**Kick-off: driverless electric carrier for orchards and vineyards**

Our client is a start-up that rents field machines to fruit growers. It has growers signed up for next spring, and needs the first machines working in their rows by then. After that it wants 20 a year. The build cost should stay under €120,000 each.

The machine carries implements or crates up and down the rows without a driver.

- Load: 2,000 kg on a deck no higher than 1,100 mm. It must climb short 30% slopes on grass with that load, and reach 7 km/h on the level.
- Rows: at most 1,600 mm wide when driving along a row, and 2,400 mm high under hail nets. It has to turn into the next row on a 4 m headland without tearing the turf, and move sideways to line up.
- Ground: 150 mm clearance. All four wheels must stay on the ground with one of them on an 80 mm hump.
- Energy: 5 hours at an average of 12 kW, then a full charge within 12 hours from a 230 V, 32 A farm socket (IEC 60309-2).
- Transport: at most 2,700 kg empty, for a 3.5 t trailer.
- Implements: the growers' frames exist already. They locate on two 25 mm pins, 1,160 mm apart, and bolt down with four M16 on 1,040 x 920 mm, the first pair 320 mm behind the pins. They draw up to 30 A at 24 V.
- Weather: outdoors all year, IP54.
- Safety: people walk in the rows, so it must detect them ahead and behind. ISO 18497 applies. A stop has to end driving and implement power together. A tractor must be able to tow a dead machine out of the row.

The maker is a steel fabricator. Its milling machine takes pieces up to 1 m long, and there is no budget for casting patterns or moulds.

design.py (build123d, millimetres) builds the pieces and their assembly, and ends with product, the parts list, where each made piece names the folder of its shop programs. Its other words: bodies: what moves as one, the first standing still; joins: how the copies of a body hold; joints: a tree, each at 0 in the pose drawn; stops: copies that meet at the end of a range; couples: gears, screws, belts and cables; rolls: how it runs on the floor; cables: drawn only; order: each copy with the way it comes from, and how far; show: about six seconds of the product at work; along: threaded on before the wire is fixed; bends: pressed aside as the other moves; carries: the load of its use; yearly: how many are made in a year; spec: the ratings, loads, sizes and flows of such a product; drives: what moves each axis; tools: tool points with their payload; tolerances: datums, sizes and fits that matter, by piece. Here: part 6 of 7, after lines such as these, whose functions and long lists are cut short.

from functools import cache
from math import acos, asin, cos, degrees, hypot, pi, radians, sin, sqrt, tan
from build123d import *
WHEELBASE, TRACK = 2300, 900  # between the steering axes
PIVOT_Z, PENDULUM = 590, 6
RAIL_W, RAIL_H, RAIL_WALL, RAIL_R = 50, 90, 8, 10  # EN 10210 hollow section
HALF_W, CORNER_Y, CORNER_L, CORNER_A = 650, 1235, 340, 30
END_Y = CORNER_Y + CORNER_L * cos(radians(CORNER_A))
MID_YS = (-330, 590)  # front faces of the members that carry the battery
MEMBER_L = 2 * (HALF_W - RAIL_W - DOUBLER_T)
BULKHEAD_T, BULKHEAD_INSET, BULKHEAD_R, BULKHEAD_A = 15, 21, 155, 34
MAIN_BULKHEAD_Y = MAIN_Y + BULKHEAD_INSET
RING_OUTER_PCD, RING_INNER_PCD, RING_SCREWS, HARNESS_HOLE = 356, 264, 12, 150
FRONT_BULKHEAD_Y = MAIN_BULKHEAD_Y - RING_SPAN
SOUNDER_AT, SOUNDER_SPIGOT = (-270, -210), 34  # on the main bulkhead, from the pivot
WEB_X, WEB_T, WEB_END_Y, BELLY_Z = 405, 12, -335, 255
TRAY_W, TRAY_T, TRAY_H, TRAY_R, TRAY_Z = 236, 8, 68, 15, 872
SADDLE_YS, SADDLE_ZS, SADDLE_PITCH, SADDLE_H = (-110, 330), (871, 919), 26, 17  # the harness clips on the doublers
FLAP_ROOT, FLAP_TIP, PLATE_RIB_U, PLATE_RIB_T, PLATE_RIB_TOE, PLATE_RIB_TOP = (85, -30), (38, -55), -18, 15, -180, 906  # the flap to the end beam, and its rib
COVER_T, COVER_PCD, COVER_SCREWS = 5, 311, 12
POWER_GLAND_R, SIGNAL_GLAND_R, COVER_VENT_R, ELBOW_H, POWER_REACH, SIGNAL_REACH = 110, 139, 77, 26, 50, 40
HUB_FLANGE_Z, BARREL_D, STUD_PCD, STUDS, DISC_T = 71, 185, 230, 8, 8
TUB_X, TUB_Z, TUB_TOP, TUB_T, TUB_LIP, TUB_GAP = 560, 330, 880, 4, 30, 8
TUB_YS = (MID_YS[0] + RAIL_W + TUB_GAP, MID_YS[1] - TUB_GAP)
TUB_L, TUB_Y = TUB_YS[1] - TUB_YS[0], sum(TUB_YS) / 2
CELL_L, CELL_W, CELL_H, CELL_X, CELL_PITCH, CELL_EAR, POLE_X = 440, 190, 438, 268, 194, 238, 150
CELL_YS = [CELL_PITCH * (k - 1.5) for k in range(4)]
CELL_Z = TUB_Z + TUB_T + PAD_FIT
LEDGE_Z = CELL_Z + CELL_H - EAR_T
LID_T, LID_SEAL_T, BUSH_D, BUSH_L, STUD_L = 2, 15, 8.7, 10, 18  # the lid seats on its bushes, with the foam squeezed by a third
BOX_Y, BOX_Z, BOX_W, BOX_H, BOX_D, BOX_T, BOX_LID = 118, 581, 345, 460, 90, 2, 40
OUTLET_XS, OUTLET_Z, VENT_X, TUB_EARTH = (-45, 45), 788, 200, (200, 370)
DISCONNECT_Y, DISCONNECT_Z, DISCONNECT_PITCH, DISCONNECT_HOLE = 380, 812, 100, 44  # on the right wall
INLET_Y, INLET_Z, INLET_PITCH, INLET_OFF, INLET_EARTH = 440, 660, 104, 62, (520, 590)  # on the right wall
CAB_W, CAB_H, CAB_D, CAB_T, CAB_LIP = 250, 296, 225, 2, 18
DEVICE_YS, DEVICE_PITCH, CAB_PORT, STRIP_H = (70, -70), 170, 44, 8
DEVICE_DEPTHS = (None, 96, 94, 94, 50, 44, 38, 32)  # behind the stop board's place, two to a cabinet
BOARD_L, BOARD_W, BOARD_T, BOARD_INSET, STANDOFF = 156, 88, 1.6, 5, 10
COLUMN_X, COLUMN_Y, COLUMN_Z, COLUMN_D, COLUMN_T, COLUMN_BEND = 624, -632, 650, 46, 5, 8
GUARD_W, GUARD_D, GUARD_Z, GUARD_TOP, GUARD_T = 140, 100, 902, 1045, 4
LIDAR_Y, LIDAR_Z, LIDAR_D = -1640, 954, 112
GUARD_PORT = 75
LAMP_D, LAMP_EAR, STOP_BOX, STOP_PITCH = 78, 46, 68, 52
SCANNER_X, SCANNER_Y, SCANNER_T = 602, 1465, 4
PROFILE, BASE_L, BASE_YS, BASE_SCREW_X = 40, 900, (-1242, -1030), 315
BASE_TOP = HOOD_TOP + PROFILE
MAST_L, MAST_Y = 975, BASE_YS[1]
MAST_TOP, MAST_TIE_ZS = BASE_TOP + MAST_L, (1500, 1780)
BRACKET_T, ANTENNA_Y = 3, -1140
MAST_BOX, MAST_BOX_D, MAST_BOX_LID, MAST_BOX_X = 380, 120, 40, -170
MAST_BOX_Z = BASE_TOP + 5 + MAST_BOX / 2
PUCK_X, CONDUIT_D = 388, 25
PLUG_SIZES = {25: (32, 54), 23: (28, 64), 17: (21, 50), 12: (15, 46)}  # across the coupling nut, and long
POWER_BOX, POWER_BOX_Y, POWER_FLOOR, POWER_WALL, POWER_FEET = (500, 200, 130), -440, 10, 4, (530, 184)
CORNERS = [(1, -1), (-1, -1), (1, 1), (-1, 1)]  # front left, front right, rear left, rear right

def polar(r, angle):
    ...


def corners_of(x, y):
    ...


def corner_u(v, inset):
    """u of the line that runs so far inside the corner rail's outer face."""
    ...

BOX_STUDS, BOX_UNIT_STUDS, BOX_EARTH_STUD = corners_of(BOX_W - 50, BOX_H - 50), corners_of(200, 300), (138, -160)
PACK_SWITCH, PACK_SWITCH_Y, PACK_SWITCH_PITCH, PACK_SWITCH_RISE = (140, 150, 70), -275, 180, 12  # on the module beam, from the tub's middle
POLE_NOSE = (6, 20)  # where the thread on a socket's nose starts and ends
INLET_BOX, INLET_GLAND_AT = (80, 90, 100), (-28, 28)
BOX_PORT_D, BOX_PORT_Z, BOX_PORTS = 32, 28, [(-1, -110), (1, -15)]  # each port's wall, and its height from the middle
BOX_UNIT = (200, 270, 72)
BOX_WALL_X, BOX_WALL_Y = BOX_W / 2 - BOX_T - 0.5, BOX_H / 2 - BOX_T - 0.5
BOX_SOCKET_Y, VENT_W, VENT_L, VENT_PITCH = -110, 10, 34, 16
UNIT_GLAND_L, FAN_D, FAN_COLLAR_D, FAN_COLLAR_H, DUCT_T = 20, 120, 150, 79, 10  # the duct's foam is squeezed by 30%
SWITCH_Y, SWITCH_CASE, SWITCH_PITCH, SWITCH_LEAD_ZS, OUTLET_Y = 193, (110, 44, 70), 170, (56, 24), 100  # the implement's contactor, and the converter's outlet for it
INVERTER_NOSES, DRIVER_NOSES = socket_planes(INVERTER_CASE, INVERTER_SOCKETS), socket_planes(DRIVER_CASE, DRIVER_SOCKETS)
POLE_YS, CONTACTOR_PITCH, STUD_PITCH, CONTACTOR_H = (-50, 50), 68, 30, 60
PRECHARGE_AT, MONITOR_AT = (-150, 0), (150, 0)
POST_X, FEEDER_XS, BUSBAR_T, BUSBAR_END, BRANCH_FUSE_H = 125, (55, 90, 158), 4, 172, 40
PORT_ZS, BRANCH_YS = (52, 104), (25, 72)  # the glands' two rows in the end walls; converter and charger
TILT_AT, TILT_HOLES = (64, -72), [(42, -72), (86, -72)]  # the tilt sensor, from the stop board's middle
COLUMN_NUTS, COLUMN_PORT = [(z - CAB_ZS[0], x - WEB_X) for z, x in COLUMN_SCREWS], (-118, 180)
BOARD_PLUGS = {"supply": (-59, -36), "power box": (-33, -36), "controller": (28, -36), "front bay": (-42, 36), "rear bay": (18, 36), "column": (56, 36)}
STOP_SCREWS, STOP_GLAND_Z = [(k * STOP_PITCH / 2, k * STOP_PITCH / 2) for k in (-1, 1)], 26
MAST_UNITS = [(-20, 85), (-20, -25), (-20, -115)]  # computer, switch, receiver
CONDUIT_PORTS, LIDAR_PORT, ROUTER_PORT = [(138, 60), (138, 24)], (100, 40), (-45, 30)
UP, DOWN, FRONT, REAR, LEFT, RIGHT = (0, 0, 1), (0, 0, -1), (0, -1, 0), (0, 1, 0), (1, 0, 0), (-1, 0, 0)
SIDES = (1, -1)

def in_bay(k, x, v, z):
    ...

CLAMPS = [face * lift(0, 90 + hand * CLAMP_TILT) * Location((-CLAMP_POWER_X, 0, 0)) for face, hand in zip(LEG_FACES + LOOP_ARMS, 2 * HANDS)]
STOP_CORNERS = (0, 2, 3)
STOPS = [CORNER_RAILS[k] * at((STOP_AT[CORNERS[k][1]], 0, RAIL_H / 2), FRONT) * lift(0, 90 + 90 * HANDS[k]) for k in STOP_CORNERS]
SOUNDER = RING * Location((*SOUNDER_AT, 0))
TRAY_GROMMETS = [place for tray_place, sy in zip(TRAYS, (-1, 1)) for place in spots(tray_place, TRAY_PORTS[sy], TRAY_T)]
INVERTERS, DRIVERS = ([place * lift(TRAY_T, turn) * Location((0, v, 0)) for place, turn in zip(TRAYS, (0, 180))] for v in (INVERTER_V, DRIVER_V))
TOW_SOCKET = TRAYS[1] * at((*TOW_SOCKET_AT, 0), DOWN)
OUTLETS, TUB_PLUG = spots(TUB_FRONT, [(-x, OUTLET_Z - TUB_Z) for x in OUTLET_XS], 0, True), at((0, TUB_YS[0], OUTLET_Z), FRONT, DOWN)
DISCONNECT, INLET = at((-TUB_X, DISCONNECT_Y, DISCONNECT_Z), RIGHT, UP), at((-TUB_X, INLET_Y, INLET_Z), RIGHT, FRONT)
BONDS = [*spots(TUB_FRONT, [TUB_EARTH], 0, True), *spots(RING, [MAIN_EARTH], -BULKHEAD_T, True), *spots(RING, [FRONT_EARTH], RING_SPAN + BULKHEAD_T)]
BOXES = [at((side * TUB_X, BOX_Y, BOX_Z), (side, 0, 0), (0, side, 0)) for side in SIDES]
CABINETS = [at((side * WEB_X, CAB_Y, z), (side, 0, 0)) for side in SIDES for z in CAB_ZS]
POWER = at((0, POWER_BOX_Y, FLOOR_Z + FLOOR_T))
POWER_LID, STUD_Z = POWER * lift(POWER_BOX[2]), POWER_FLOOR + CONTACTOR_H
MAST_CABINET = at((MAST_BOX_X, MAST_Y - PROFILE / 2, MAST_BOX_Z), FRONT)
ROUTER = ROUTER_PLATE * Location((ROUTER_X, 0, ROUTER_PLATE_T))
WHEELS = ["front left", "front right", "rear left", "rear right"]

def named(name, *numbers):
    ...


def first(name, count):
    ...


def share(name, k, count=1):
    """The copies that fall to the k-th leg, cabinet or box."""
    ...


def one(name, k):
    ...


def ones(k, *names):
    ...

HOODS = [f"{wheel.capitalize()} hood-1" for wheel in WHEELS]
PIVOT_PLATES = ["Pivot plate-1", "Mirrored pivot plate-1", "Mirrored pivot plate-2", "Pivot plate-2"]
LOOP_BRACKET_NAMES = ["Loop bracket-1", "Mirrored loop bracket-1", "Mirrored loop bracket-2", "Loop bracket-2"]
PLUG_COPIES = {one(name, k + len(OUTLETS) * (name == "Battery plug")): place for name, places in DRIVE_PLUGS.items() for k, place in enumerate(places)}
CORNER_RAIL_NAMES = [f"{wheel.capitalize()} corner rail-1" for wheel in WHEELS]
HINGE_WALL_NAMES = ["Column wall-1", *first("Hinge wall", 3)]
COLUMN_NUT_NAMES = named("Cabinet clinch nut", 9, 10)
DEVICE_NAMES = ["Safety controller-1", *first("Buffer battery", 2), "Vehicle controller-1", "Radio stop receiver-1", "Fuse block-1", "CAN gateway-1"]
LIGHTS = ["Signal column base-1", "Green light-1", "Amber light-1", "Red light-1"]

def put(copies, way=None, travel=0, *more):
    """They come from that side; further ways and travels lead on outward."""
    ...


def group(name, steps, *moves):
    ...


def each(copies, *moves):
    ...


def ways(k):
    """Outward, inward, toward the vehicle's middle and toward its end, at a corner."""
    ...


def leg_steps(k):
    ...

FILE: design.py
def cover_steps(k):
    """The motor's leads are plugged onto the sockets behind the cover as it goes on."""
    out, inward, _, end = ways(k)
    return [put(one("Cover gasket", k), inward, 20, DOWN, 600),
            *group(f"cover {k + 1}", [put(one("Motor cover", k)), put(ones(k, "Signal plug", "Cover vent"), inward, 30), put(one("Signal plug nut", k), out, 30),
                                      put(one("Power plug", k), inward, 30), put(one("Power plug nut", k), out, 30)], inward, 30, DOWN, 600),
            put(share("Cover screw", k, COVER_SCREWS), inward, 70, DOWN, 700), put(one("Cable clamp", k), inward, 70, end, 700), put(share("Clamp screw", k, 2), inward, 70, end, 700)]


def way_of(place):
    return tuple(round(v, 4) for v in Plane(place).z_dir)


def plug_step(copy):
    """The stiff battery leads come down from above, the lower one first."""
    return put(copy, way_of(PLUG_COPIES[copy]), 20, *(UP, 250) * copy.startswith("Battery plug"))


def loop_steps(k):
    """Bracket and clamp go in as one."""
    way = way_of(CLAMPS[4 + k])
    return [*group(f"loop bracket {k + 1}", [put(LOOP_BRACKET_NAMES[k]), put(one("Cable clamp", 4 + k), way, 20), put(share("Clamp screw", 4 + k, 2), way, 70)], UP, 160),
            put(share("Loop bracket screw", k, 2), ways(k)[0], 16, UP, 150)]


def cabinet_steps(k):
    out, inward = (LEFT, RIGHT) if k < 2 else (RIGHT, LEFT)
    top, bottom = (UP, DOWN) if k < 2 else (DOWN, UP)
    if k:
        fittings = [put(DEVICE_NAMES[2 * k - 1:2 * k + 1], out, 300), put(named("Device screw", *range(4 * k - 1, 4 * k + 3)), out, 300)]
    else:
        fittings = [put("Signal gland-1", FRONT, 20, LEFT, 150), put("Gland nut-1", REAR, 30, LEFT, 100),
                    *group("stop board", [put("Board plate-1"), put(first("Standoff", 8), inward, 30), put(["Stop board-1", "Tilt sensor-1"], out, 30), put(first("Board screw", 8), out, 30)], out, 300),
                    put(DEVICE_NAMES[0], out, 300), put(first("Board plate screw", 2) + first("Device screw", 2), out, 300)]
    return [
        *group(f"cabinet {k + 1}", [put(one("Cabinet shell", k)), put(one("Lock wall", k), REAR, 60), *group(f"hinge wall {k + 1}", [
            put(HINGE_WALL_NAMES[k]), put(share("Cabinet clinch nut", k, 2) + COLUMN_NUT_NAMES * (k == 0), REAR, 30)], FRONT, 60)], out, 300),
        put([*share("Cabinet screw", k, 4), one("Cabinet grommet", k)], out, 300), *fittings,
        *group(f"door {k + 1}", [put(one("Door", k)), put(share("Door knuckle", k, 2), FRONT, 30), put(one("Door seal", k), inward, 30), put(ones(k, "Latch housing", "Latch knob"), out, 40),
                                 put(one("Latch nut", k), inward, 40), put(one("Latch tongue", k), inward, 40), put(one("Tongue screw", k), inward, 40)], FRONT, 12, out, 80),
        put(one("Hinge pin", 2 * k), top, 25, out, 80), put(one("Hinge pin", 2 * k + 1), bottom, 25, out, 80), put(share("Hinge screw", k, 2), FRONT, 30, out, 80)]


def box_steps(k):
    out = (SIDES[k], 0, 0)
    screws, nuts = share("Box lid screw", k, 4), share("Box clinch nut", k, 4)
    port = [put("Box grommet-5", FRONT, 30)] if k else [put("Implement socket-1", REAR, 30), put("Socket nut-1", FRONT, 20, out, 80), put(first("Contactor stud", 2), RIGHT, 30)]
    lid = group("charger lid", [put("Charger lid-1"), put("Fan duct-1", LEFT, 60)], out, 60) if k else [
        put("Implement contactor-1", out, 120), put(named("Unit nut", 9, 10), out, 120), put("Side box lid-1", out, 60)]
    return [*group(f"side box {k + 1}", [put(one("Side box", k)), put(nuts[:2], DOWN, 20, out, 40), put(nuts[2:], UP, 20, out, 40), *port], out, 120),
            put(share("Box nut", k, 5), out, 120), put(("Converter-1", "Charger-1")[k], out, 120), put(share("Unit nut", k, 4), out, 120),
            put(one("Box grommet", 2 * k), (0, -SIDES[k], 0), 30), put(one("Box grommet", 2 * k + 1), (0, SIDES[k], 0), 30),
            *lid, put(screws[:2], UP, 120), put(screws[2:], DOWN, 60)]


def corner_way(k):
    sx, sy = CORNERS[k]
    x, y = polar(1, CORNER_A)
    return sx * x, sy * y, 0


# Each weldment is coated as soon as its last piece is on, and cables are laid as their two ends go in; neither is a step here
order = [
    put("Head member-1"), put(first("Long rail", 2), UP, 120), put(first("Rail doubler", 2), UP, 120), put(first("Cross member", 2), UP, 120), put(first("Anchor bush", 4), UP, 120),
    put(CORNER_RAIL_NAMES[2:], UP, 120), put("Rear beam-1", UP, 120),
    put("Main bulkhead-1", DOWN, 100), put("Sill-1", FRONT, 80), put(["Outer ring seat-1", *first("Pendulum stop", 2)], FRONT, 100), put(first("Stop shelf", 2), FRONT, 130),
    put(first("Web", 2), DOWN, 700), put(named("Web gusset", 1, 2, 5, 6), UP, 150), put(named("Web gusset", 3, 4, 7, 8), UP, 100), put("Floor-1", DOWN, 100),
    put(first("Bulkhead post", 2), REAR, 100), put("Rear tray-1", UP, 120), put("Tow eye-1", DOWN, 60), put(PIVOT_PLATES[2:], DOWN, 100), put(named("Pivot rib", 3, 4), UP, 160), put(HOODS[2:], UP, 160), put(named("Kingpin bush", 3, 4), DOWN, 60),
    put(["Left rear gusset-1", "Right rear gusset-1", "Left scanner hood-1", "Right scanner hood-1"], DOWN, 150),
    put(first("Stop buffer", 2), UP, 60), put(first("Buffer nut", 4), DOWN, 40), put("Sounder-1", FRONT, 80), put("Sounder nut-1", REAR, 40),
    put(["Slewing outer ring-1", "Slewing inner ring-1"], FRONT, 120), {"put": ["Outer ring bed-1"], "in_place": "poured"}, put([*first("Ring screw", RING_SCREWS), "Earth screw-1", "Harness grommet-1"], REAR, 60),
    *group("front frame", [
        put("Pendulum beam-1"), put(first("Short rail", 2), UP, 120), put(CORNER_RAIL_NAMES[:2], UP, 120), put("Front beam-1", UP, 120), put(first("Bumper wing", 2), FRONT, 60),
        put("Bumper nose-1", UP, 120), put("Front bulkhead-1", DOWN, 100), put("Inner ring seat-1", REAR, 60), put(first("Bulkhead rib", 2), FRONT, 100), put("Front tray-1", UP, 120),
        put(first("Tray chord", 2), UP, 120), put(first("Keel", 2), DOWN, 400), put(first("Stop foot", 2), DOWN, 40), put(PIVOT_PLATES[:2], DOWN, 100),
        put(first("Pivot rib", 2), UP, 160), put(HOODS[:2], UP, 160), put(first("Kingpin bush", 2), DOWN, 60)], FRONT, 150),
    {"put": ["Inner ring bed-1"], "in_place": "poured"}, put([*share("Ring screw", 1, RING_SCREWS), "Earth screw-2", "Harness grommet-2"], FRONT, 60), put(first("Tray grommet", 3), UP, 100),
    put(first("Loom clip", 4), RIGHT, 40), put(first("Clip screw", 4), RIGHT, 40), put(first("Feeder clip", 2) + first("Lead clip", 2), LEFT, 40), put(share("Clip screw", 1, 4), LEFT, 40),
    put("Tow socket-1", DOWN, 40), put("Socket nut-2", UP, 40),
    *[step for k in range(4) for step in leg_steps(k)],
    *[step for k in range(4) for step in cover_steps(k)],
    *[step for k in range(4) for step in loop_steps(k)],
    put(first("Inverter", 2) + first("Steering drive", 2), UP, 160), put(first("Inverter screw", 8) + first("Drive screw", 8), UP, 160),
    *[plug_step(copy) for copy in sorted(PLUG_COPIES, key=lambda copy: PLUG_COPIES[copy].position.Z)], {"put": first("Loop tie", 4), "in_place": "tied"},
    *group("energy module", [
        put("Tub-1"), put(first("Lid bush", 8), DOWN, 20, FRONT, 900), put(share("Box stud", 0, 9), RIGHT, 60, UP, 600), put(share("Box stud", 1, 9), LEFT, 60, UP, 600), put(first("Window stud", 4), LEFT, 30),
        put(first("Wall stud", 5), LEFT, 60, UP, 600), put(first("Wall bush", 6), RIGHT, 60, UP, 600),
        put(first("Module ledge", 2), FRONT, 900), put("Tub spine-1", UP, 600), put("Module beam-1", UP, 200),
        *group("tub front", [put("Tub front-1"), put("Earth stud-1", REAR, 30), put(named("Lid bush", 9, 10, 11), DOWN, 20, REAR, 30)], FRONT, 60),
        *group("tub back", [put("Tub back-1"), put(named("Lid bush", 12, 13, 14), DOWN, 20, FRONT, 30)], REAR, 60),
        put("Hanger-1", FRONT, 60), put("Hanger-2", REAR, 60), put("Earth nut-1", FRONT, 30), *each(["Window gasket-1", "Window plate-1", first("Window nut", 4)], RIGHT, 100, UP, 600),
        put([*first("Battery socket", 2), "Signal plug-5", "Battery vent-1"], FRONT, 80), put("Signal plug nut-5", REAR, 30, UP, 150),
        put(first("Module pad", 2), UP, 600), put(first("Battery module", 8), UP, 600), put(first("Module screw", 16), UP, 150),
        put(["Battery manager-1", "Pack switch-1", "Main fuse-1"], UP, 150), put(first("Manager screw", 2) + first("Pack screw", 4), UP, 150),
        put(["Service disconnect-1", "Charge inlet-1"], RIGHT, 60), put(first("Wall nut", 5), RIGHT, 120), put("Lid gasket-1", UP, 30),
        *group("battery lid", [put("Battery lid-1"), put(first("Lid handle", 2), UP, 40), put(first("Handle sealing washer", 4), DOWN, 20), put(first("Handle screw", 4), DOWN, 40)], UP, 60),
        put(first("Lid screw", 14), UP, 60),
        *box_steps(0), *box_steps(1)], DOWN, 700),
    put(first("Hanger bolt", 12), DOWN, 40),
    *group("power box", [
        put("Power box-1"), put([*first("Gland", 2), *first("Branch gland", 5)], LEFT, 40), put(named("Gland", 3, 4, 5, 6), RIGHT, 40),
        put([*first("Contactor", 2), *first("Insulator", 4), "Precharge unit-1", "Insulation monitor-1"], UP, 150), put(first("Power part screw", 8), UP, 150),
        *[step for k in range(4) for step in group(f"busbar {k + 1}", [put(one("Busbar", k)), put(share("Busbar stud", k, 3), DOWN, 20)], UP, 100)],
        put([*first("Busbar nut", 4), *first("Terminal screw", 4), *first("Feeder nut", 10), "Converter fuse-1", "Charger fuse-1"], UP, 100),
        put("Power box lid-1", UP, 40), put(first("Power lid screw", 4), UP, 40)], UP, 700),
    put(first("Power box screw", 4), UP, 700), put(first("Battery plug", 2), FRONT, 60, UP, 200),
    put(first("Deck pin", 2), UP, 120), put(first("Deck pin washer", 2), DOWN, 40), put(first("Deck pin screw", 2), DOWN, 60),
    *[step for k in range(4) for step in cabinet_steps(k)],
    put("Column bracket-1", FRONT, 20, LEFT, 250), put(first("Column screw", 2), FRONT, 20, LEFT, 150),
    put(LIGHTS, UP, 25, LEFT, 100), put("Column nut-1", DOWN, 25, LEFT, 100),
    *group("nose box", [put("Nose box-1"), put("Nose box face-1", FRONT, 40), put("Nose plate-1", UP, 40)], DOWN, 20, FRONT, 400), put(first("Nose bolt", 4), DOWN, 100),
    *group("lidar", [put("Lidar guard-1"), put("Lidar shelf-1", FRONT, 150), put("Guard roof-1", UP, 30), put("Lidar grommet-1", REAR, 20),
                     put("Lidar-1", FRONT, 150), put("Lidar screw-1", DOWN, 80)], UP, 160),
    put(first("Guard screw", 2), FRONT, 200), put("Guard band-1", FRONT, 150), put("Band screw-1", LEFT, 40), put("Band screw-2", RIGHT, 40),
    *[put(copies, corner_way(k), 80) for k in range(4) for copies in (ones(k, "Lamp base", "Lamp lens"), one("Lamp screw", k))],
    *[put(copies, corner_way(corner), 100) for k, corner in enumerate(STOP_CORNERS) for copies in (ones(k, "Stop box", "Emergency stop button"), share("Stop box screw", k, 2))],
    put(first("Stop box gland", 3), DOWN, 40),
    put(first("Corner scanner", 2), REAR, 150), put(first("Scanner screw", 4), FRONT, 30),
    *group("mast", [
        put("Rear base bar-1"), put(named("Slot nut", 3, 8), LEFT, 450), put("End cap-3", LEFT, 30), put("End cap-4", RIGHT, 30), put("Mast-1", UP, 60), put("Mast screw-1", DOWN, 80),
        *group("front base bar", [put("Front base bar-1"), put("End cap-1", LEFT, 30), put("End cap-2", RIGHT, 30), put("Base link-1", REAR, 40), put("Mast screw-2", FRONT, 80),
                                  put(named("Slot nut", 9, 10), REAR, 200)], FRONT, 60),
        put(named("Slot nut", 1, 2, 4, 5, 6, 7, 11, 12), UP, 1000), put("Mast gusset-1", UP, 50, LEFT, 100), put(named("Bracket screw", 1, 2, 6, 7), LEFT, 40), put("Bracket screw-3", UP, 160),
        *group("mast head", [put("Head bracket-1"), put(first("Head rib", 2), FRONT, 30), put("Antenna plate-1", UP, 30), put("Antenna grommet-1", DOWN, 180),
                             put("Satellite antenna-1", UP, 30), put(first("Antenna screw", 2), DOWN, 180)], UP, 180),
        put(named("Bracket screw", 4, 5), FRONT, 150), put("Mast cabinet-1", FRONT, 200), put(first("Cabinet sealing washer", 2), FRONT, 150), put(first("Mast cabinet screw", 2), FRONT, 150),
        put(first("Conduit fitting", 2), LEFT, 60), put("Signal gland-2", DOWN, 40), put("Signal gland-3", LEFT, 40),
        put(["Computer-1", "Ethernet switch-1", "Satellite receiver-1"], FRONT, 150), put(first("Mast unit screw", 6), FRONT, 150),
        put("Mast cabinet lid-1", FRONT, 60), put(first("Mast lid screw", 4), FRONT, 80), put("Radio antenna-1", UP, 40),
        put("Router plate-1", FRONT, 150), put(first("Router plate screw", 2), FRONT, 150), put("Router-1", FRONT, 150), put(first("Router screw", 2), FRONT, 150),
        {"put": first("Mast tie", 2), "in_place": "tied"}], UP, 100),
    put(first("Base washer", 4), UP, 40), put(first("Base screw", 4), UP, 80),
    *[step for k in range(4) for step in (put(ones(k, "Rim", "Tyre"), ways(k)[0], 450), put(share("Wheel nut", k, STUDS), ways(k)[0], 200))]]


def steered(*angles):
    return {f"{wheel} steering": angle for wheel, angle in zip(WHEELS, angles)}


show = [{"move": {"roll": 1500}, "seconds": 1.5}, {"move": steered(-20, 15, -20, 15), "seconds": 1}, {"move": steered(69, 69, 69, 69), "seconds": 1.5},
        {"move": steered(90, 90, 90, 90), "seconds": 0.7}, {"move": steered(0, 0, 0, 0), "seconds": 1.5}, {"move": {"roll": 0}, "seconds": 1.5}]


# ======== Cables

ORANGE, DARK, GREY, EARTH = "#e8641b rubber", "black rubber", "#b9bdbf rubber", "green-yellow rubber"
MAIN, NOSE, _ = "main frame", "front frame", None  # _ keeps the coordinate of the corner before
PLUG_Z = CAB_T + STANDOFF + BOARD_T + 9  # where the leads enter the stop board's headers


def cable(d, finish, *runs, bend=3.1):
    """Each run is a body and the corners that the cable is clipped or tied along; between two runs it hangs free. A fourth number widens that corner's radius."""
    through = []
    for body, *corners in runs:
        points = [Vector(corners[0])]
        for corner in corners[1:]:
            points.append(Vector([old if new is None else new for old, new in zip(points[-1], corner)]))
        ways = [(b - a).normalized() for a, b in zip(points, points[1:])]
        marks = [(points[0], ways[0])]
        for point, corner, before, after in zip(points[1:], corners[1:], ways, ways[1:]):
            reach = max(corner[3:], default=bend * d) * tan(radians(before.get_angle(after)) / 2)
            marks += [(point - before * reach, before), (point + after * reach, after)]
        marks.append((points[-1], ways[-1]))
        through += [[body, [round(v, 1) for v in p], [round(v, 3) for v in way]] for k, (p, way) in enumerate(marks) if k == 0 or (p - marks[k - 1][0]).length > 1]
    return {"d": d, "finish": finish, "through": through}


def sleeved(sleeve, d, finish, after, before=()):
    """A lead that runs in a sleeve or conduit, with its corners beyond either end. The leads in one sleeve are all drawn on its middle line"""
    (first_body, start, _), (last_body, end, _) = sleeve["through"][0], sleeve["through"][-1]
    head = cable(d, finish, (first_body, *before, start))["through"][:-1] if before else []
    return {"d": d, "finish": finish, "through": head + sleeve["through"] + cable(d, finish, (last_body, end, *after))["through"][1:]}


def within(place, *points):
    return [tuple((place * Location(point)).position) for point in points]


def lead(device, x, slot, d, inward, y=0):
    """From a terminal in a side cabinet, through the cabinet's port at that angle, to a corner behind the web."""
    depth = DEVICE_DEPTHS[device] + CAB_T + STRIP_H if device else PLUG_Z
    y, top, port = y + DEVICE_YS[device % 2], depth + 3.5 * d + 5 * (not device), polar((CAB_PORT - 7 - d) / 2, slot)
    return within(CABINETS[device // 2], (x, y, depth), (x, y, top), (*port, top), (*port, -inward))


def jumper(cabinet, x, depths, top):
    """Between the two devices of one cabinet."""
    (upper, lower), (near, far) = DEVICE_YS, (depth + CAB_T + STRIP_H for depth in depths)
    return within(CABINETS[cabinet], (x, upper, near), (x, upper, top), (x, lower, top), (x, lower, far))


def on_board(plug, top):
    return [(BOARD_PLUGS[plug][0], BOARD_PLUGS[plug][1] + DEVICE_YS[0], z) for z in (PLUG_Z, top)]


def board_lead(plug, slot, d, inward):
    return lead(0, BOARD_PLUGS[plug][0], slot, d, inward, BOARD_PLUGS[plug][1])


def feeder(side, row, out):
    """From the outermost stud of a busbar, through the gland below it, to a corner so far from the middle; ring lugs are left out"""
    y, top = POLE_YS[row], STUD_Z + 12
    return within(POWER, *[(side * x, y, z) for x, z in ((FEEDER_XS[2] + 5, top), (190, top), (226, PORT_ZS[0]), (out, PORT_ZS[0]))])


def branch(column, row, out):
    """From a branch fuse, or the minus stud opposite, through its gland in the upper row."""
    x, y, port = FEEDER_XS[column], POLE_YS[row], SIDES[1 - row] * BRANCH_YS[column]
    return within(POWER, (x + 7 - 2 * row, y + (port - y) / (4 + 2 * row), STUD_Z + 9 if row else PORT_ZS[1]), (x + 42, port, PORT_ZS[1]), (out, port, PORT_ZS[1]))


def plug_end(bay, name, drives=INVERTERS, noses=INVERTER_NOSES):
    """Where a cable leaves the plug on that socket of a bay's inverter, or of its steering drive."""
    size, plane = noses[name]
    return within(drives[bay] * plane.location, (0, 0, POLE_NOSE[0] + PLUG_SIZES[size][1]))[0]


def looped(d, finish, upper, marks, lower):
    """Two clamped runs with a free loop between them, through these points and ways. The first is drawn with the frame and the rest with the leg"""
    head, tail = (cable(d, finish, run)["through"] for run in (upper, lower))
    loop = [[(lower if n else upper)[0], [round(v, 1) for v in point], [round(v, 3) for v in way]] for n, (point, way) in enumerate(marks)]
    return {"d": d, "finish": finish, "through": head + loop + tail}


def along_beam(k, place, v, low):
    """From the end of a tray along the end beam, over the pivot rib, along the corner rail as far as v, and down to that height."""
    beam, z = WHEELBASE / 2 - END_Y + RAIL_W + 3, PLATE_RIB_TOP + 6 + 6 * place
    return [in_bay(k, 190, beam, z), *[in_bay(k, TRACK / 2 + corner_u(along, RAIL_W + 3), along, z) for along in (beam, v)], (_, _, low)]


def to_corner(k, place, v, end):
    """On under the corner rail, and up into a lamp or a stop button's gland."""
    return [*along_beam(k, place, v, 830 + 10 * (v < -240)), (CORNERS[k][0] * (TRACK / 2 + corner_u(v, 0)), _, _), (*end[:2], _), end]


def up_to_tray(x, y):
    """From the slewing ring's bore to a port of the front tray."""
    return [(_, y, _), (_, _, 690), (x, _, 830)]


def along_gutter(sx, start, end, place=0):
    """In the bend of a tray, beside the drives' feet, and out over its wall."""
    x, z, way = sx * (97 + 6 * place), TRAY_Z + 17.5 + 3.5 * place, 1 if end > start else -1
    return [(x, start, z), (_, end - way * (38 + 8 * place), _), (sx * (92 - 6 * place), end - way * 12 * place, _), (_, _, 947 + 6 * place), (sx * 140, _, _)]


# Supply rails
#   410 V, 110 A peak: eight modules in series. The main fuse of 160 A and the service disconnect split the string in its middle, and the pack switch opens both poles
#       inside the tub, so that nothing outside it is live unless the battery manager allows it. A plugged pair of 25 mm2 leads to the power box's two battery busbars.
#       Converter and charger hang on these, each through a fuse of its own: a stop cuts off neither. A contactor in each pole leads on to the two drive busbars.
#       From there a pair of 25 mm2 feeds each bay's twin inverter (27 A peak a motor) and, from its fused outlet, the bay's twin steering drive (4 A a motor).
#       To start, the safety controller closes the minus contactor, then the precharge relay, and at 95 % of the voltage the plus contactor: each has its own core.
#       The insulation monitor watches the battery busbars against the frame; its alarm and the contactors' mirror contacts go to the safety controller.
#   24 V, 30 A, for the implement: the converter's own fuse, the implement contactor, the socket. The safety controller holds both of that unit's contactors and reads
#       their mirror contacts back, so that every stop takes the implement's power away with the drives', and a reset is needed to bring it back.
#   24 V, 7 A, from outside: the tow socket under the rear tray feeds both inverters' release inputs, and through them the four wheel brakes, with the vehicle dead.
#       The towing vehicle supplies it through a hold-to-run pendant; let go, or unplugged, the brakes close. Each brake keeps its release screws for the workshop.
#   24 V, 60 A: the converter and two fused buffer batteries feed the fuse block, and its main switch the stop board, the vehicle controller with the battery manager,
#       the gateway and the mast cabinet, whose Ethernet switch feeds the router. On the mains, the charger's auxiliary output feeds the fuse block too, and wakes a vehicle whose buffer is flat.
# Loads and inputs
#   Wheel motor: its channel of the inverter, by the orange loop (4 x 4 mm2, screened, made to flex and twist). Wheel brake, motor encoder and winding sensor: the same channel, by the grey loop.
#       Each channel switches its own brake from the brake supply, so the vehicle parks and charges with its brakes on; it derates its motor from 130 C.
#   Steering motor with brake and encoder: its channel of the steering drive, by one hybrid cable. Pivot encoder and corner lamp: the same channel.
#   Each bay's loom carries 24 V, CAN, both poles of the brake supply, both torque-off channels and the lamps' line; it goes to the inverter, and on to the steering drive.
#   Stop buttons, radio stop, lidar and both corner scanners: two channels each into the safety controller, by leads of their own; the rear buttons lie in series.
#       Its two outputs hold the stop board's force-guided relays, one in each pole of each bay's brake supply, and it reads their break contacts back.
#       At a stop the drives lose their enable, the brakes close, and it opens the contactors. It also feeds the scanners, the radio stop receiver and the tilt sensor, which reports to it by CAN.
#   Lidar's supply and data, satellite antenna and router: the mast cabinet. Signal column: the stop board. Sounder: the vehicle controller, which sounds it for 3 s before every start.
#   Charger: the inlet on the tub's right wall, 230 V; its fan is its own.
POLE_Z, POLE_R, ROW_YS = CELL_Z + CELL_H + 17, 14, [TUB_Y + y for y in CELL_YS]
INNER_POLE, OUTER_POLE, GAP_Y = CELL_X - POLE_X, CELL_X + POLE_X, MID_YS[0] + RAIL_W / 2  # cables pass from the front bay to the tub's sides under the cross member
BOX_X, BOX_UNIT_YS = TUB_X + BOX_PORT_Z, [BOX_Y + k * (BOX_UNIT[0] / 2 + UNIT_GLAND_L) for k in (-1, 1)]
LOW_PORT_Z, HIGH_PORT_Z = (BOX_Z + height for side, height in BOX_PORTS)
RING_YS = (MAIN_BULKHEAD_Y + BULKHEAD_T + 7, FRONT_BULKHEAD_Y - BULKHEAD_T - 5)  # between these the harness twists with the pendulum
CLIP_X, CLIP_ZS = MEMBER_L / 2 - SADDLE_H / 2, [z + k * SADDLE_PITCH / 2 for z in SADDLE_ZS for k in (-1, 1)]
FRONT_PORT, LOOM_PORT, REAR_PORT = (tuple(place.position)[:2] for place in TRAY_GROMMETS)
LOOM_X = -55  # in the slewing ring's bore
SWITCH_YS, FUSE_Z, POLE_OF_DISCONNECT = [TUB_Y + PACK_SWITCH_Y + k * PACK_SWITCH[1] / 2 for k in (-1, 1)], LEDGE_Z + 36, 22 - TUB_X


def along_rail(side, n):
    """From under the front cross member up into the n-th place of the clips on a doubler."""
    return [(side * CLIP_X, y, z) for y, z in ((GAP_Y, 802 + 16 * n), (-232 - 3 * n, 802 + 16 * n), (-150 - 3 * n, CLIP_ZS[n]))]


def under_rear_member(side, n, y, z):
    return [(_, y, _), (_, 545, z), (_, MID_YS[1] + RAIL_W / 2, _), (side * 420, _, _)]


def through_ring(x, z):
    return [(x, y, PIVOT_Z + z) for y in RING_YS]


# In the tub
cables = [
    cable(14, ORANGE, (MAIN, (1 - POLE_R - INNER_POLE, ROW_YS[3] - 5, POLE_Z), (-260, DISCONNECT_Y + 11, DISCONNECT_Z), (POLE_OF_DISCONNECT, _, _))),
    cable(14, ORANGE, (MAIN, (POLE_OF_DISCONNECT, DISCONNECT_Y - 11, DISCONNECT_Z), (0, _, FUSE_Z), (_, ROW_YS[3] - 30, _))),
    cable(14, ORANGE, (MAIN, (0, ROW_YS[3] + 30, FUSE_Z), (_, 530, _), (INNER_POLE, _, POLE_Z), (_, ROW_YS[3] + POLE_R, _))),
    cable(4, GREY, (MAIN, (POLE_OF_DISCONNECT, DISCONNECT_Y, DISCONNECT_Z + 15), (0, _, _), (_, TUB_Y + 85, _))),
    cable(6, GREY, (MAIN, (0, TUB_Y - 85, 820), (_, SWITCH_YS[1], _))), cable(6, GREY, (MAIN, (0, SWITCH_YS[0], OUTLET_Z), (_, TUB_YS[0] + 12, _)))]
for side in SIDES:
    cables += [
        *[cable(14, ORANGE, (MAIN, (side * x, ROW_YS[n] + POLE_R, POLE_Z), (_, ROW_YS[n + 1] - POLE_R, _))) for n, x in enumerate((OUTER_POLE, INNER_POLE, OUTER_POLE))],
        *[cable(5, DARK, (MAIN, (side * CELL_X, ROW_YS[n] + 12, POLE_Z - 12), (_, ROW_YS[n + 1] - 12, _))) for n in range(3)],
        cable(5, DARK, (MAIN, (side * 16, TUB_Y + 50, POLE_Z - 12), (side * (CELL_X - 30), ROW_YS[2], _))),
        cable(14, ORANGE, (MAIN, (side * (INNER_POLE - POLE_R), ROW_YS[0], POLE_Z), (side * PACK_SWITCH[0] / 2, _, _))),
        cable(14, ORANGE, (MAIN, (side * OUTLET_XS[1], SWITCH_YS[0], POLE_Z), (_, TUB_YS[0] + 9, OUTLET_Z)))]

# The pairs, plus and then minus: battery, front bay, converter, charger; 24 V from the converter and from the buffer
for row, side in enumerate(SIDES):
    y, ring, pole = POWER_BOX_Y + POLE_YS[row], through_ring(0, -20 - 16 * row), plug_end(0, ("plus", "minus")[row])
    cables += [
        cable(14, ORANGE, (MAIN, (OUTLET_XS[row], TUB_YS[0] - POLE_NOSE[0] - PLUG_SIZES[25][1], OUTLET_Z), (_, y - 20 * (not row), _), (335, _, _), *feeder(1, row, 335)[::-1])),
        cable(14, ORANGE, (MAIN, *within(POWER, (-FEEDER_XS[1] - 6, POLE_YS[row], STUD_Z + 15), (-135, POLE_YS[row], PORT_ZS[1])), (-325, _, _), (_, _, ring[0][2]), (0, _, _), ring[0]),
              (NOSE, ring[1], *up_to_tray(FRONT_PORT[0], FRONT_PORT[1] + 8 * side), (_, _, pole[2]), pole)),
        cable(10, ORANGE, (MAIN, *branch(0, row, 308), (_, _, 532 - 12 * row), (_, GAP_Y + 12 * row, _), (BOX_X + 5 * side, _, _), (_, -225, 470), (_, -150, 345), (_, -85, 375), (_, -120, LOW_PORT_Z),
                           (_, BOX_UNIT_YS[0], _))),
        cable(10, ORANGE, (MAIN, *branch(1, row, 305), (_, _, 476), (170, _, _), (0, GAP_Y + 12 * row, _), (-180, _, _), (-280, _, HIGH_PORT_Z), (5.5 * -side - BOX_X, _, _), (_, BOX_UNIT_YS[0], _))),
        cable(12, DARK, (MAIN, (BOX_X + 6.5 * side, BOX_UNIT_YS[1], HIGH_PORT_Z), (_, 600, _), (_, 690 + 25 * row, 686), (_, 600, 765 + 20 * row), (CLIP_X, 470, 825 + 20 * row), (_, 385, CLIP_ZS[row]),
                         *along_rail(1, row)[::-1], (400 - 8 * row, _, _), (230 - 8 * row, _, 604 + 16 * row), (-286 - 14 * row, _, _), (_, -465 + 11 * row, _),
                         *lead(6, 58 * side, 90 - 60 * row, 12, 119 - 14 * row)[::-1])),
        cable(7, DARK, (MAIN, *lead(2 + row, -50 * side, 140 + 70 * row, 7, 34 + 12 * row), (_, _, 448 + 10 * row), (-335 - 10 * row, _, _), *lead(6, 20 + 20 * row, 141 + 28 * row, 7, 70 - 10 * row)[::-1]))]
cables += [
    cable(14, ORANGE, (MAIN, *feeder(-1, 0, 360), (_, _, 735), (_, GAP_Y, 818), *along_rail(-1, 1), *under_rear_member(-1, 1, 450, 851), (-290, 700, _), (-225, 760, 939), (-120, 730, 1010),
                       (-27, 730, 1000), (_, 800, plug_end(1, "plus")[2]), plug_end(1, "plus"))),
    cable(14, ORANGE, (MAIN, *feeder(-1, 1, 360), (_, _, 690), (_, GAP_Y, 802), *along_rail(-1, 0), *under_rear_member(-1, 0, 455, 835), (-260, 700, _), (-190, 700, 975), (-27, 700, _),
                       (_, 800, plug_end(1, "minus")[2]), plug_end(1, "minus"))),
    cable(7, DARK, (MAIN, *jumper(1, 55, DEVICE_DEPTHS[2:4], 135)))]

# In the power box: the precharge unit across the plus contactor, the monitor's two sense leads and its earth, and the control cable's cores
CONTROL = cable(10, DARK, (MAIN, *board_lead("power box", -40, 10, 70), *within(POWER, (335, 0, PORT_ZS[0]), (215, 0, PORT_ZS[0]))), bend=3)
cables += [
    *[cable(4, ORANGE, (MAIN, *within(POWER, (PRECHARGE_AT[0] + 45, y, 30), (x, y, 30), (x, y, 100), (x, POLE_YS[0], 100), (x, POLE_YS[0], STUD_Z + 12))))
      for x, y in ((STUD_PITCH / 2, -8), (-FEEDER_XS[0], -16))],
    *[cable(4, ORANGE, (MAIN, *within(POWER, (145, k * 18, 32), (145, k * 18, STUD_Z + 2), (145, k * 38, STUD_Z + 2)))) for k in SIDES],
    cable(3, EARTH, (MAIN, *within(POWER, (MONITOR_AT[0] + 45, 24, 26), (MONITOR_AT[0] + 57, 24, 26), (MONITOR_AT[0] + 55, 3, 19)))),
    CONTROL, *[sleeved(CONTROL, 3, DARK, within(POWER, *corners)) for corners in (
        [(185, 0, PORT_ZS[0]), (185, 0, 32)], [(40, 0, PORT_ZS[0]), (-60, 8, 45), (PRECHARGE_AT[0] + 45, 8, 36)], *[[(0, 0, PORT_ZS[0]), (0, k * 23, PORT_ZS[0])] for k in SIDES])]]

# Between the cabinets, and to the tub and the charger
cables += [
    cable(8, DARK, (MAIN, *lead(6, -30, -140, 8, 55), (_, -500, 500), (_, _, 775), (330, _, _), *board_lead("supply", 130, 8, 75)[::-1])),
    cable(6, DARK, (MAIN, *lead(6, -10, -90, 6, 32), *lead(4, -50, 90, 6, 32)[::-1])),
    cable(5, DARK, (MAIN, *jumper(3, 48, DEVICE_DEPTHS[6:], 125))),
    cable(6, GREY, (MAIN, *lead(7, 20, -66, 6, 32), *lead(4, 20, 66, 6, 32)[::-1])),
    cable(6, GREY, (MAIN, *within(TUB_PLUG, (SIGNAL_REACH, 0, ELBOW_H)), (_, _, 715), (-150, -360, _), (-310, _, _), *lead(4, 10, 0, 6, 95)[::-1])),
    cable(6, GREY, (MAIN, *lead(4, -10, -90, 6, 75), (_, _, 765), (290, _, _), *lead(1, -20, -92, 6, 115)[::-1])),
    cable(6, GREY, (MAIN, *lead(5, 30, -66, 6, 60), (_, _, 755), (305, _, _), *lead(1, 40, -68, 6, 100)[::-1])),
    cable(5, GREY, (MAIN, *within(CABINETS[0], (TILT_AT[0], TILT_AT[1] + DEVICE_YS[0], CAB_T + STANDOFF + 22), (TILT_AT[0], TILT_AT[1] + DEVICE_YS[0], 124), (58, DEVICE_YS[1], 124),
                                  (58, DEVICE_YS[1], DEVICE_DEPTHS[1] + CAB_T + STRIP_H)))),
    cable(9, GREY, (MAIN, *within(CABINETS[0], (30, DEVICE_YS[1], DEVICE_DEPTHS[1] + CAB_T + STRIP_H), (30, DEVICE_YS[1], 165), *on_board("controller", 165)[::-1]))),
    cable(6, DARK, (MAIN, *within(CABINETS[0], *on_board("column", 150), (-80, *COLUMN_PORT), (-CAB_W / 2 - 42, *COLUMN_PORT)), (COLUMN_X, COLUMN_Y, COLUMN_Z - 76), (_, _, COLUMN_Z - 21))),
    cable(6, DARK, (MAIN, (4 - BOX_X, BOX_UNIT_YS[0], LOW_PORT_Z), (_, GAP_Y, _), (-375, _, _), (_, -450, _), *lead(6, 5, -14, 6, 30)[::-1])),
    cable(6, GREY, (MAIN, (-4 - BOX_X, BOX_UNIT_YS[0], LOW_PORT_Z), (_, GAP_Y - 8, _), (-375, _, 490), (_, -452, 540), *lead(4, 40, 35, 6, 30)[::-1])),
    cable(14, DARK, (MAIN, *within(INLET, (INLET_BOX[0] / 2 + 20, *INLET_GLAND_AT)), (_, 335, _), (_, _, LOW_PORT_Z), (_, BOX_UNIT_YS[1], _))),
    cable(5, DARK, (MAIN, *within(SOUNDER, (0, 0, -SOUNDER_SPIGOT), (0, 0, -62)), (_, _, 600), *lead(4, -30, -122, 5, WEB_X + SOUNDER_AT[0] - 10)[::-1]))]

# The implement's supply: converter, contactor, socket; and the contactor's control lead, tied along the 24 V pair
SWITCH_END, (SWITCH_POWER_Z, SWITCH_CONTROL_Z) = SWITCH_CASE[0] / 2 + UNIT_GLAND_L, SWITCH_LEAD_ZS
cables += [
    cable(12, DARK, (MAIN, *within(BOXES[0], *[(x, y, SWITCH_POWER_Z) for x, y in ((-BOX_UNIT[0] / 2 - UNIT_GLAND_L, OUTLET_Y), (-158, OUTLET_Y), (-158, SWITCH_Y), (-SWITCH_END, SWITCH_Y))]))),
    cable(12, DARK, (MAIN, *within(BOXES[0], *[(x, y, SWITCH_POWER_Z) for x, y in ((SWITCH_END, SWITCH_Y), (122, SWITCH_Y), (122, -35))], (116, BOX_SOCKET_Y, BOX_PORT_Z), (BOX_WALL_X - 14, BOX_SOCKET_Y, BOX_PORT_Z)))),
    cable(5, GREY, (MAIN, *within(BOXES[0], (SWITCH_END, SWITCH_Y, SWITCH_CONTROL_Z), (135, SWITCH_Y, SWITCH_CONTROL_Z), (135, BOX_PORTS[1][1] + 9, BOX_PORT_Z)), (_, 594, _, 30), (_, 676, 686, 30), (_, 594, 754, 30),
                    (TUB_X + 4.5, 470, 813), (_, 385, CLIP_ZS[0] - 8), (_, -150, _), (_, -228, 790), (_, GAP_Y, _), (410, _, _), (368, -345, 760), *lead(1, 20, -11, 5, 40)[::-1]))]

# To the bays: the two looms, and the leads of stop buttons, scanners and lidar
STOP_GLANDS = [within(stop, (0, -STOP_BOX / 2 + 8, STOP_GLAND_Z))[0] for stop in STOPS]
LOOM_RING, STOP_RING, LIDAR_RING, RELEASE_RING, RADIO_RING, EARTH_RING, TRUNK_RING = (
    through_ring(*spot) for spot in ((LOOM_X, 0), (14, 0), (LOOM_X, 14), (LOOM_X + 13, 14), (45, 8), (-25, 35), (30, 35)))
REAR_SLEEVE = cable(12, DARK, (MAIN, *lead(1, -58, 20, 12, 48), (365, GAP_Y, 850), *along_rail(1, 3), *under_rear_member(1, 3, 440, 851), (300, REAR_PORT[1] + 8, 830), (REAR_PORT[0], _, _), (_, _, 888)))
LIDAR_BACK = (LIDAR_Y + LIDAR_D / 2 - 0.5, GUARD_Z + GUARD_PORT)
cables += [
    cable(12, DARK, (MAIN, *board_lead("front bay", 180, 12, WEB_X - LOOM_X), (_, _, PIVOT_Z), LOOM_RING[0]),
          (NOSE, LOOM_RING[1], *up_to_tray(LOOM_PORT[0], LOOM_PORT[1] - 6), (_, _, plug_end(0, "loom")[2]), plug_end(0, "loom"))),
    cable(12, DARK, (MAIN, *board_lead("rear bay", 79, 12, 48), (_, -440, 790), (378, GAP_Y - 14, 834), (500, GAP_Y, _), *along_rail(1, 2), *under_rear_member(1, 2, 425, 835), (300, REAR_PORT[1] - 8, 816),
                     (REAR_PORT[0], _, _), (_, _, plug_end(1, "loom")[2]), plug_end(1, "loom"))),
    cable(5, DARK, (MAIN, *lead(1, -40, 225, 5, WEB_X - 14), (_, _, PIVOT_Z), STOP_RING[0]),
          (NOSE, STOP_RING[1], *up_to_tray(FRONT_PORT[0] + 13, FRONT_PORT[1]), (_, _, 900), *along_gutter(1, -845, -1468), *to_corner(0, 1, -225, STOP_GLANDS[0]))),
    cable(5, DARK, (MAIN, *lead(1, 0, 246, 5, WEB_X + 40), (LOOM_X, -520, LIDAR_RING[0][2]), LIDAR_RING[0]),
          (NOSE, LIDAR_RING[1], *up_to_tray(LOOM_PORT[0] - 7, LOOM_PORT[1] + 9), (_, _, 900), *along_gutter(-1, -815, -1468)[:3], (_, _, LIDAR_BACK[1]), (-3.3, _, _), (_, *LIDAR_BACK))),
    cable(6, DARK, (NOSE, (3.3, *LIDAR_BACK), (_, -1505, _), (_, -1465, 995), (MAST_BOX_X + LIDAR_PORT[0], -1400, _), (_, MAST_Y - PROFILE / 2 - LIDAR_PORT[1], _), (_, _, MAST_BOX_Z + MAST_UNITS[1][1]),
                    (MAST_BOX_X + MAST_UNITS[1][0] + 75, _, _))),
    cable(4, "white rubber", (NOSE, (PUCK_X - 54, MAST_Y + 10, BASE_TOP + 5), (233, -1000, 1095), (165, _, 1103), (100, -985, 1080), (124, -815, 1020), (_, -790, 590), (RADIO_RING[1][0], _, RADIO_RING[1][2]), RADIO_RING[1]),
          (MAIN, RADIO_RING[0], (_, -540, _), (_, _, 720), (-290, _, _), *lead(5, -30, -150, 4, 115)[::-1])),
    REAR_SLEEVE]
for k, sx in enumerate(SIDES):
    cables += [sleeved(REAR_SLEEVE, 5, DARK, [(_, _, 906), *along_gutter(sx, 790, 1468), *to_corner(2 + k, 2, -115, STOP_GLANDS[1 + k])]),
               sleeved(REAR_SLEEVE, 5, DARK, [(_, _, 906), *along_gutter(sx, 775, 1468, 1), *along_beam(2 + k, 0, -255, 840), (sx * 535, _, _), (_, _, 735), (_, SCANNER_Y + 24, _),
                                              (sx * (SCANNER_X - 31), _, _)])]

# From the tow socket along the rear tray's floor: one lead to the rear inverter, and one by the right doubler and the slewing ring to the front inverter
TOW_LEADS = [[*within(TOW_SOCKET, (0, y, -14), (0, y, -36)), (x, 1410, 905), (_, 1370, TRAY_Z + TRAY_T + 2.5)] for x, y in ((85.5, 3), (91, -3))]
cables += [
    cable(5, DARK, (MAIN, *TOW_LEADS[0], (_, 815, _), (_, _, plug_end(1, "release")[2]), (plug_end(1, "release")[0], _, _), plug_end(1, "release"))),
    cable(5, DARK, (MAIN, *TOW_LEADS[1], (_, 830, _), (80, 760, 925), (REAR_PORT[0] + 12, REAR_PORT[1], _), (_, _, 852), (15, 745, _), (-150, 690, _), (-300, 650, 815), (-420, MID_YS[1] + RAIL_W / 2, _), (-TUB_X - 4.5, _, _),
                    (_, 545, _), (_, 420, CLIP_ZS[2]), (-CLIP_X, 370, _), *along_rail(-1, 2)[::-1], (-380, _, _), (_, -385, _), (-200, -400, 680), (RELEASE_RING[0][0], -470, 598), (_, -570, RELEASE_RING[0][2]), RELEASE_RING[0]),
          (NOSE, RELEASE_RING[1], *up_to_tray(LOOM_PORT[0] + 6, LOOM_PORT[1] + 9), (_, _, plug_end(0, "release")[2]), (LOOM_PORT[0], -825, _), plug_end(0, "release")))]

# Two conduits leave the mast cabinet: the trunk, with Ethernet and 24 V, and one with the antenna's lead
FITTINGS = within(MAST_CABINET, *[(MAST_BOX / 2 + 14, *port) for port in CONDUIT_PORTS])
TRUNK_END, LEAD_END = (-200, -517, TRUNK_RING[0][2]), (-PROFILE / 2 - 4, MAST_Y, 1250)
TRUNK = cable(CONDUIT_D, DARK, (NOSE, FITTINGS[0], (135, _, _), (220, _, 1255), (180, -1080, 1165), (42, -935, 1115), (60, -850, 1030), (185, -845, 985), (_, -840, TRUNK_END[2]), (TRUNK_RING[1][0], _, _), TRUNK_RING[1]),
              (MAIN, TRUNK_RING[0], (_, TRUNK_END[1], _), TRUNK_END), bend=3.05)
ANTENNA_CONDUIT = cable(CONDUIT_D, DARK, (NOSE, FITTINGS[1], (140, _, _), (160, -1040, 1215), (60, -865, 1195), (-105, _, 1235), (_, *LEAD_END[1:]), LEAD_END), bend=3.05)


def in_mast_cabinet(n, port, x):
    """From the side of the n-th unit to a conduit's fitting."""
    (unit_x, unit_y), (y, z) = MAST_UNITS[n], CONDUIT_PORTS[port]
    start = (unit_x + 75, y, z) if n == 0 else (unit_x + 75, unit_y + 12, z - 6)
    return within(MAST_CABINET, start, *[(x, start[1], start[2]), (x, y, z)] * (n > 0))


cables += [
    TRUNK, sleeved(TRUNK, 9, DARK, [(-255, _, _), (_, -478, 700), *lead(4, 34, 160, 9, 100)[::-1]], in_mast_cabinet(1, 0, 110)),
    sleeved(TRUNK, 7, DARK, [(-345, _, _), (_, -453, 590), *lead(6, 32, -39, 7, 60)[::-1]], in_mast_cabinet(0, 0, 0)),
    sleeved(TRUNK, 6, GREY, [(-228, _, _), (-305, -480, 600), *lead(7, -40, -165, 6, 100)[::-1]], within(MAST_CABINET, (55, -30, 54), (125, -30, 54), (125, *CONDUIT_PORTS[0]))),
    cable(6, GREY, (NOSE, *within(MAST_CABINET, (55, *ROUTER_PORT)), (70, _, _), (_, -1040, 1260), (_, _, 1440), *within(ROUTER, (-40, -65, 22), (-40, -40, 22)))),
    ANTENNA_CONDUIT, sleeved(ANTENNA_CONDUIT, 6, DARK, [(-13, _, 1262), (_, _, 1800), (-32, _, 1835), (-30, -1075, 1880), (-10, -1110, 1925), (0, ANTENNA_Y, 1985), (_, _, MAST_TOP + BRACKET_T)], in_mast_cabinet(2, 1, 140)),
    *[cable(d, finish, (NOSE, *within(MAST_CABINET, (x, a, 30), (x, b, 30)))) for a, b in ((20, 5), (-55, -75)) for d, finish, x in ((6, GREY, -60), (5, DARK, -20))]]

# Bonding: the inlet and both units to the tub; tub and power box to the main frame; and a strap through the slewing ring to the front frame
TUB_BOND, MAIN_BOND, FRONT_BOND = (within(bond, (0, 0, top))[0] for bond, top in zip(BONDS, (STUD_L - TUB_T, 4, 4)))
cables += [
    cable(4, EARTH, (MAIN, (-TUB_X - 40, INLET_Y + INLET_BOX[0] / 2, 630), (_, INLET_EARTH[0], _), (_, _, INLET_EARTH[1]), (TUB_T - TUB_X - STUD_L, _, _))),
    *[cable(4, EARTH, (MAIN, *within(box, (BOX_UNIT[0] / 2, -130, 46), (BOX_EARTH_STUD[0] - 16, -130, 46), (*BOX_EARTH_STUD, 40), (*BOX_EARTH_STUD, STUD_L - TUB_T)))) for box in BOXES],
    cable(7, EARTH, (MAIN, TUB_BOND, (_, -335, _), (-170, -400, MAIN_BOND[2]), (MAIN_BOND[0], -520, _), MAIN_BOND)),
    cable(5, EARTH, (MAIN, *within(POWER, (*corners_of(*POWER_FEET)[0], 12)), (_, _, 470), (MAIN_BOND[0], _, _), (_, -585, 540), (_, _, MAIN_BOND[2]), MAIN_BOND)),
    cable(7, EARTH, (MAIN, MAIN_BOND, (_, -575, _), (EARTH_RING[0][0], _, EARTH_RING[0][2]), EARTH_RING[0]), (NOSE, EARTH_RING[1], (_, -755, _), (FRONT_BOND[0], _, FRONT_BOND[2]), FRONT_BOND))]
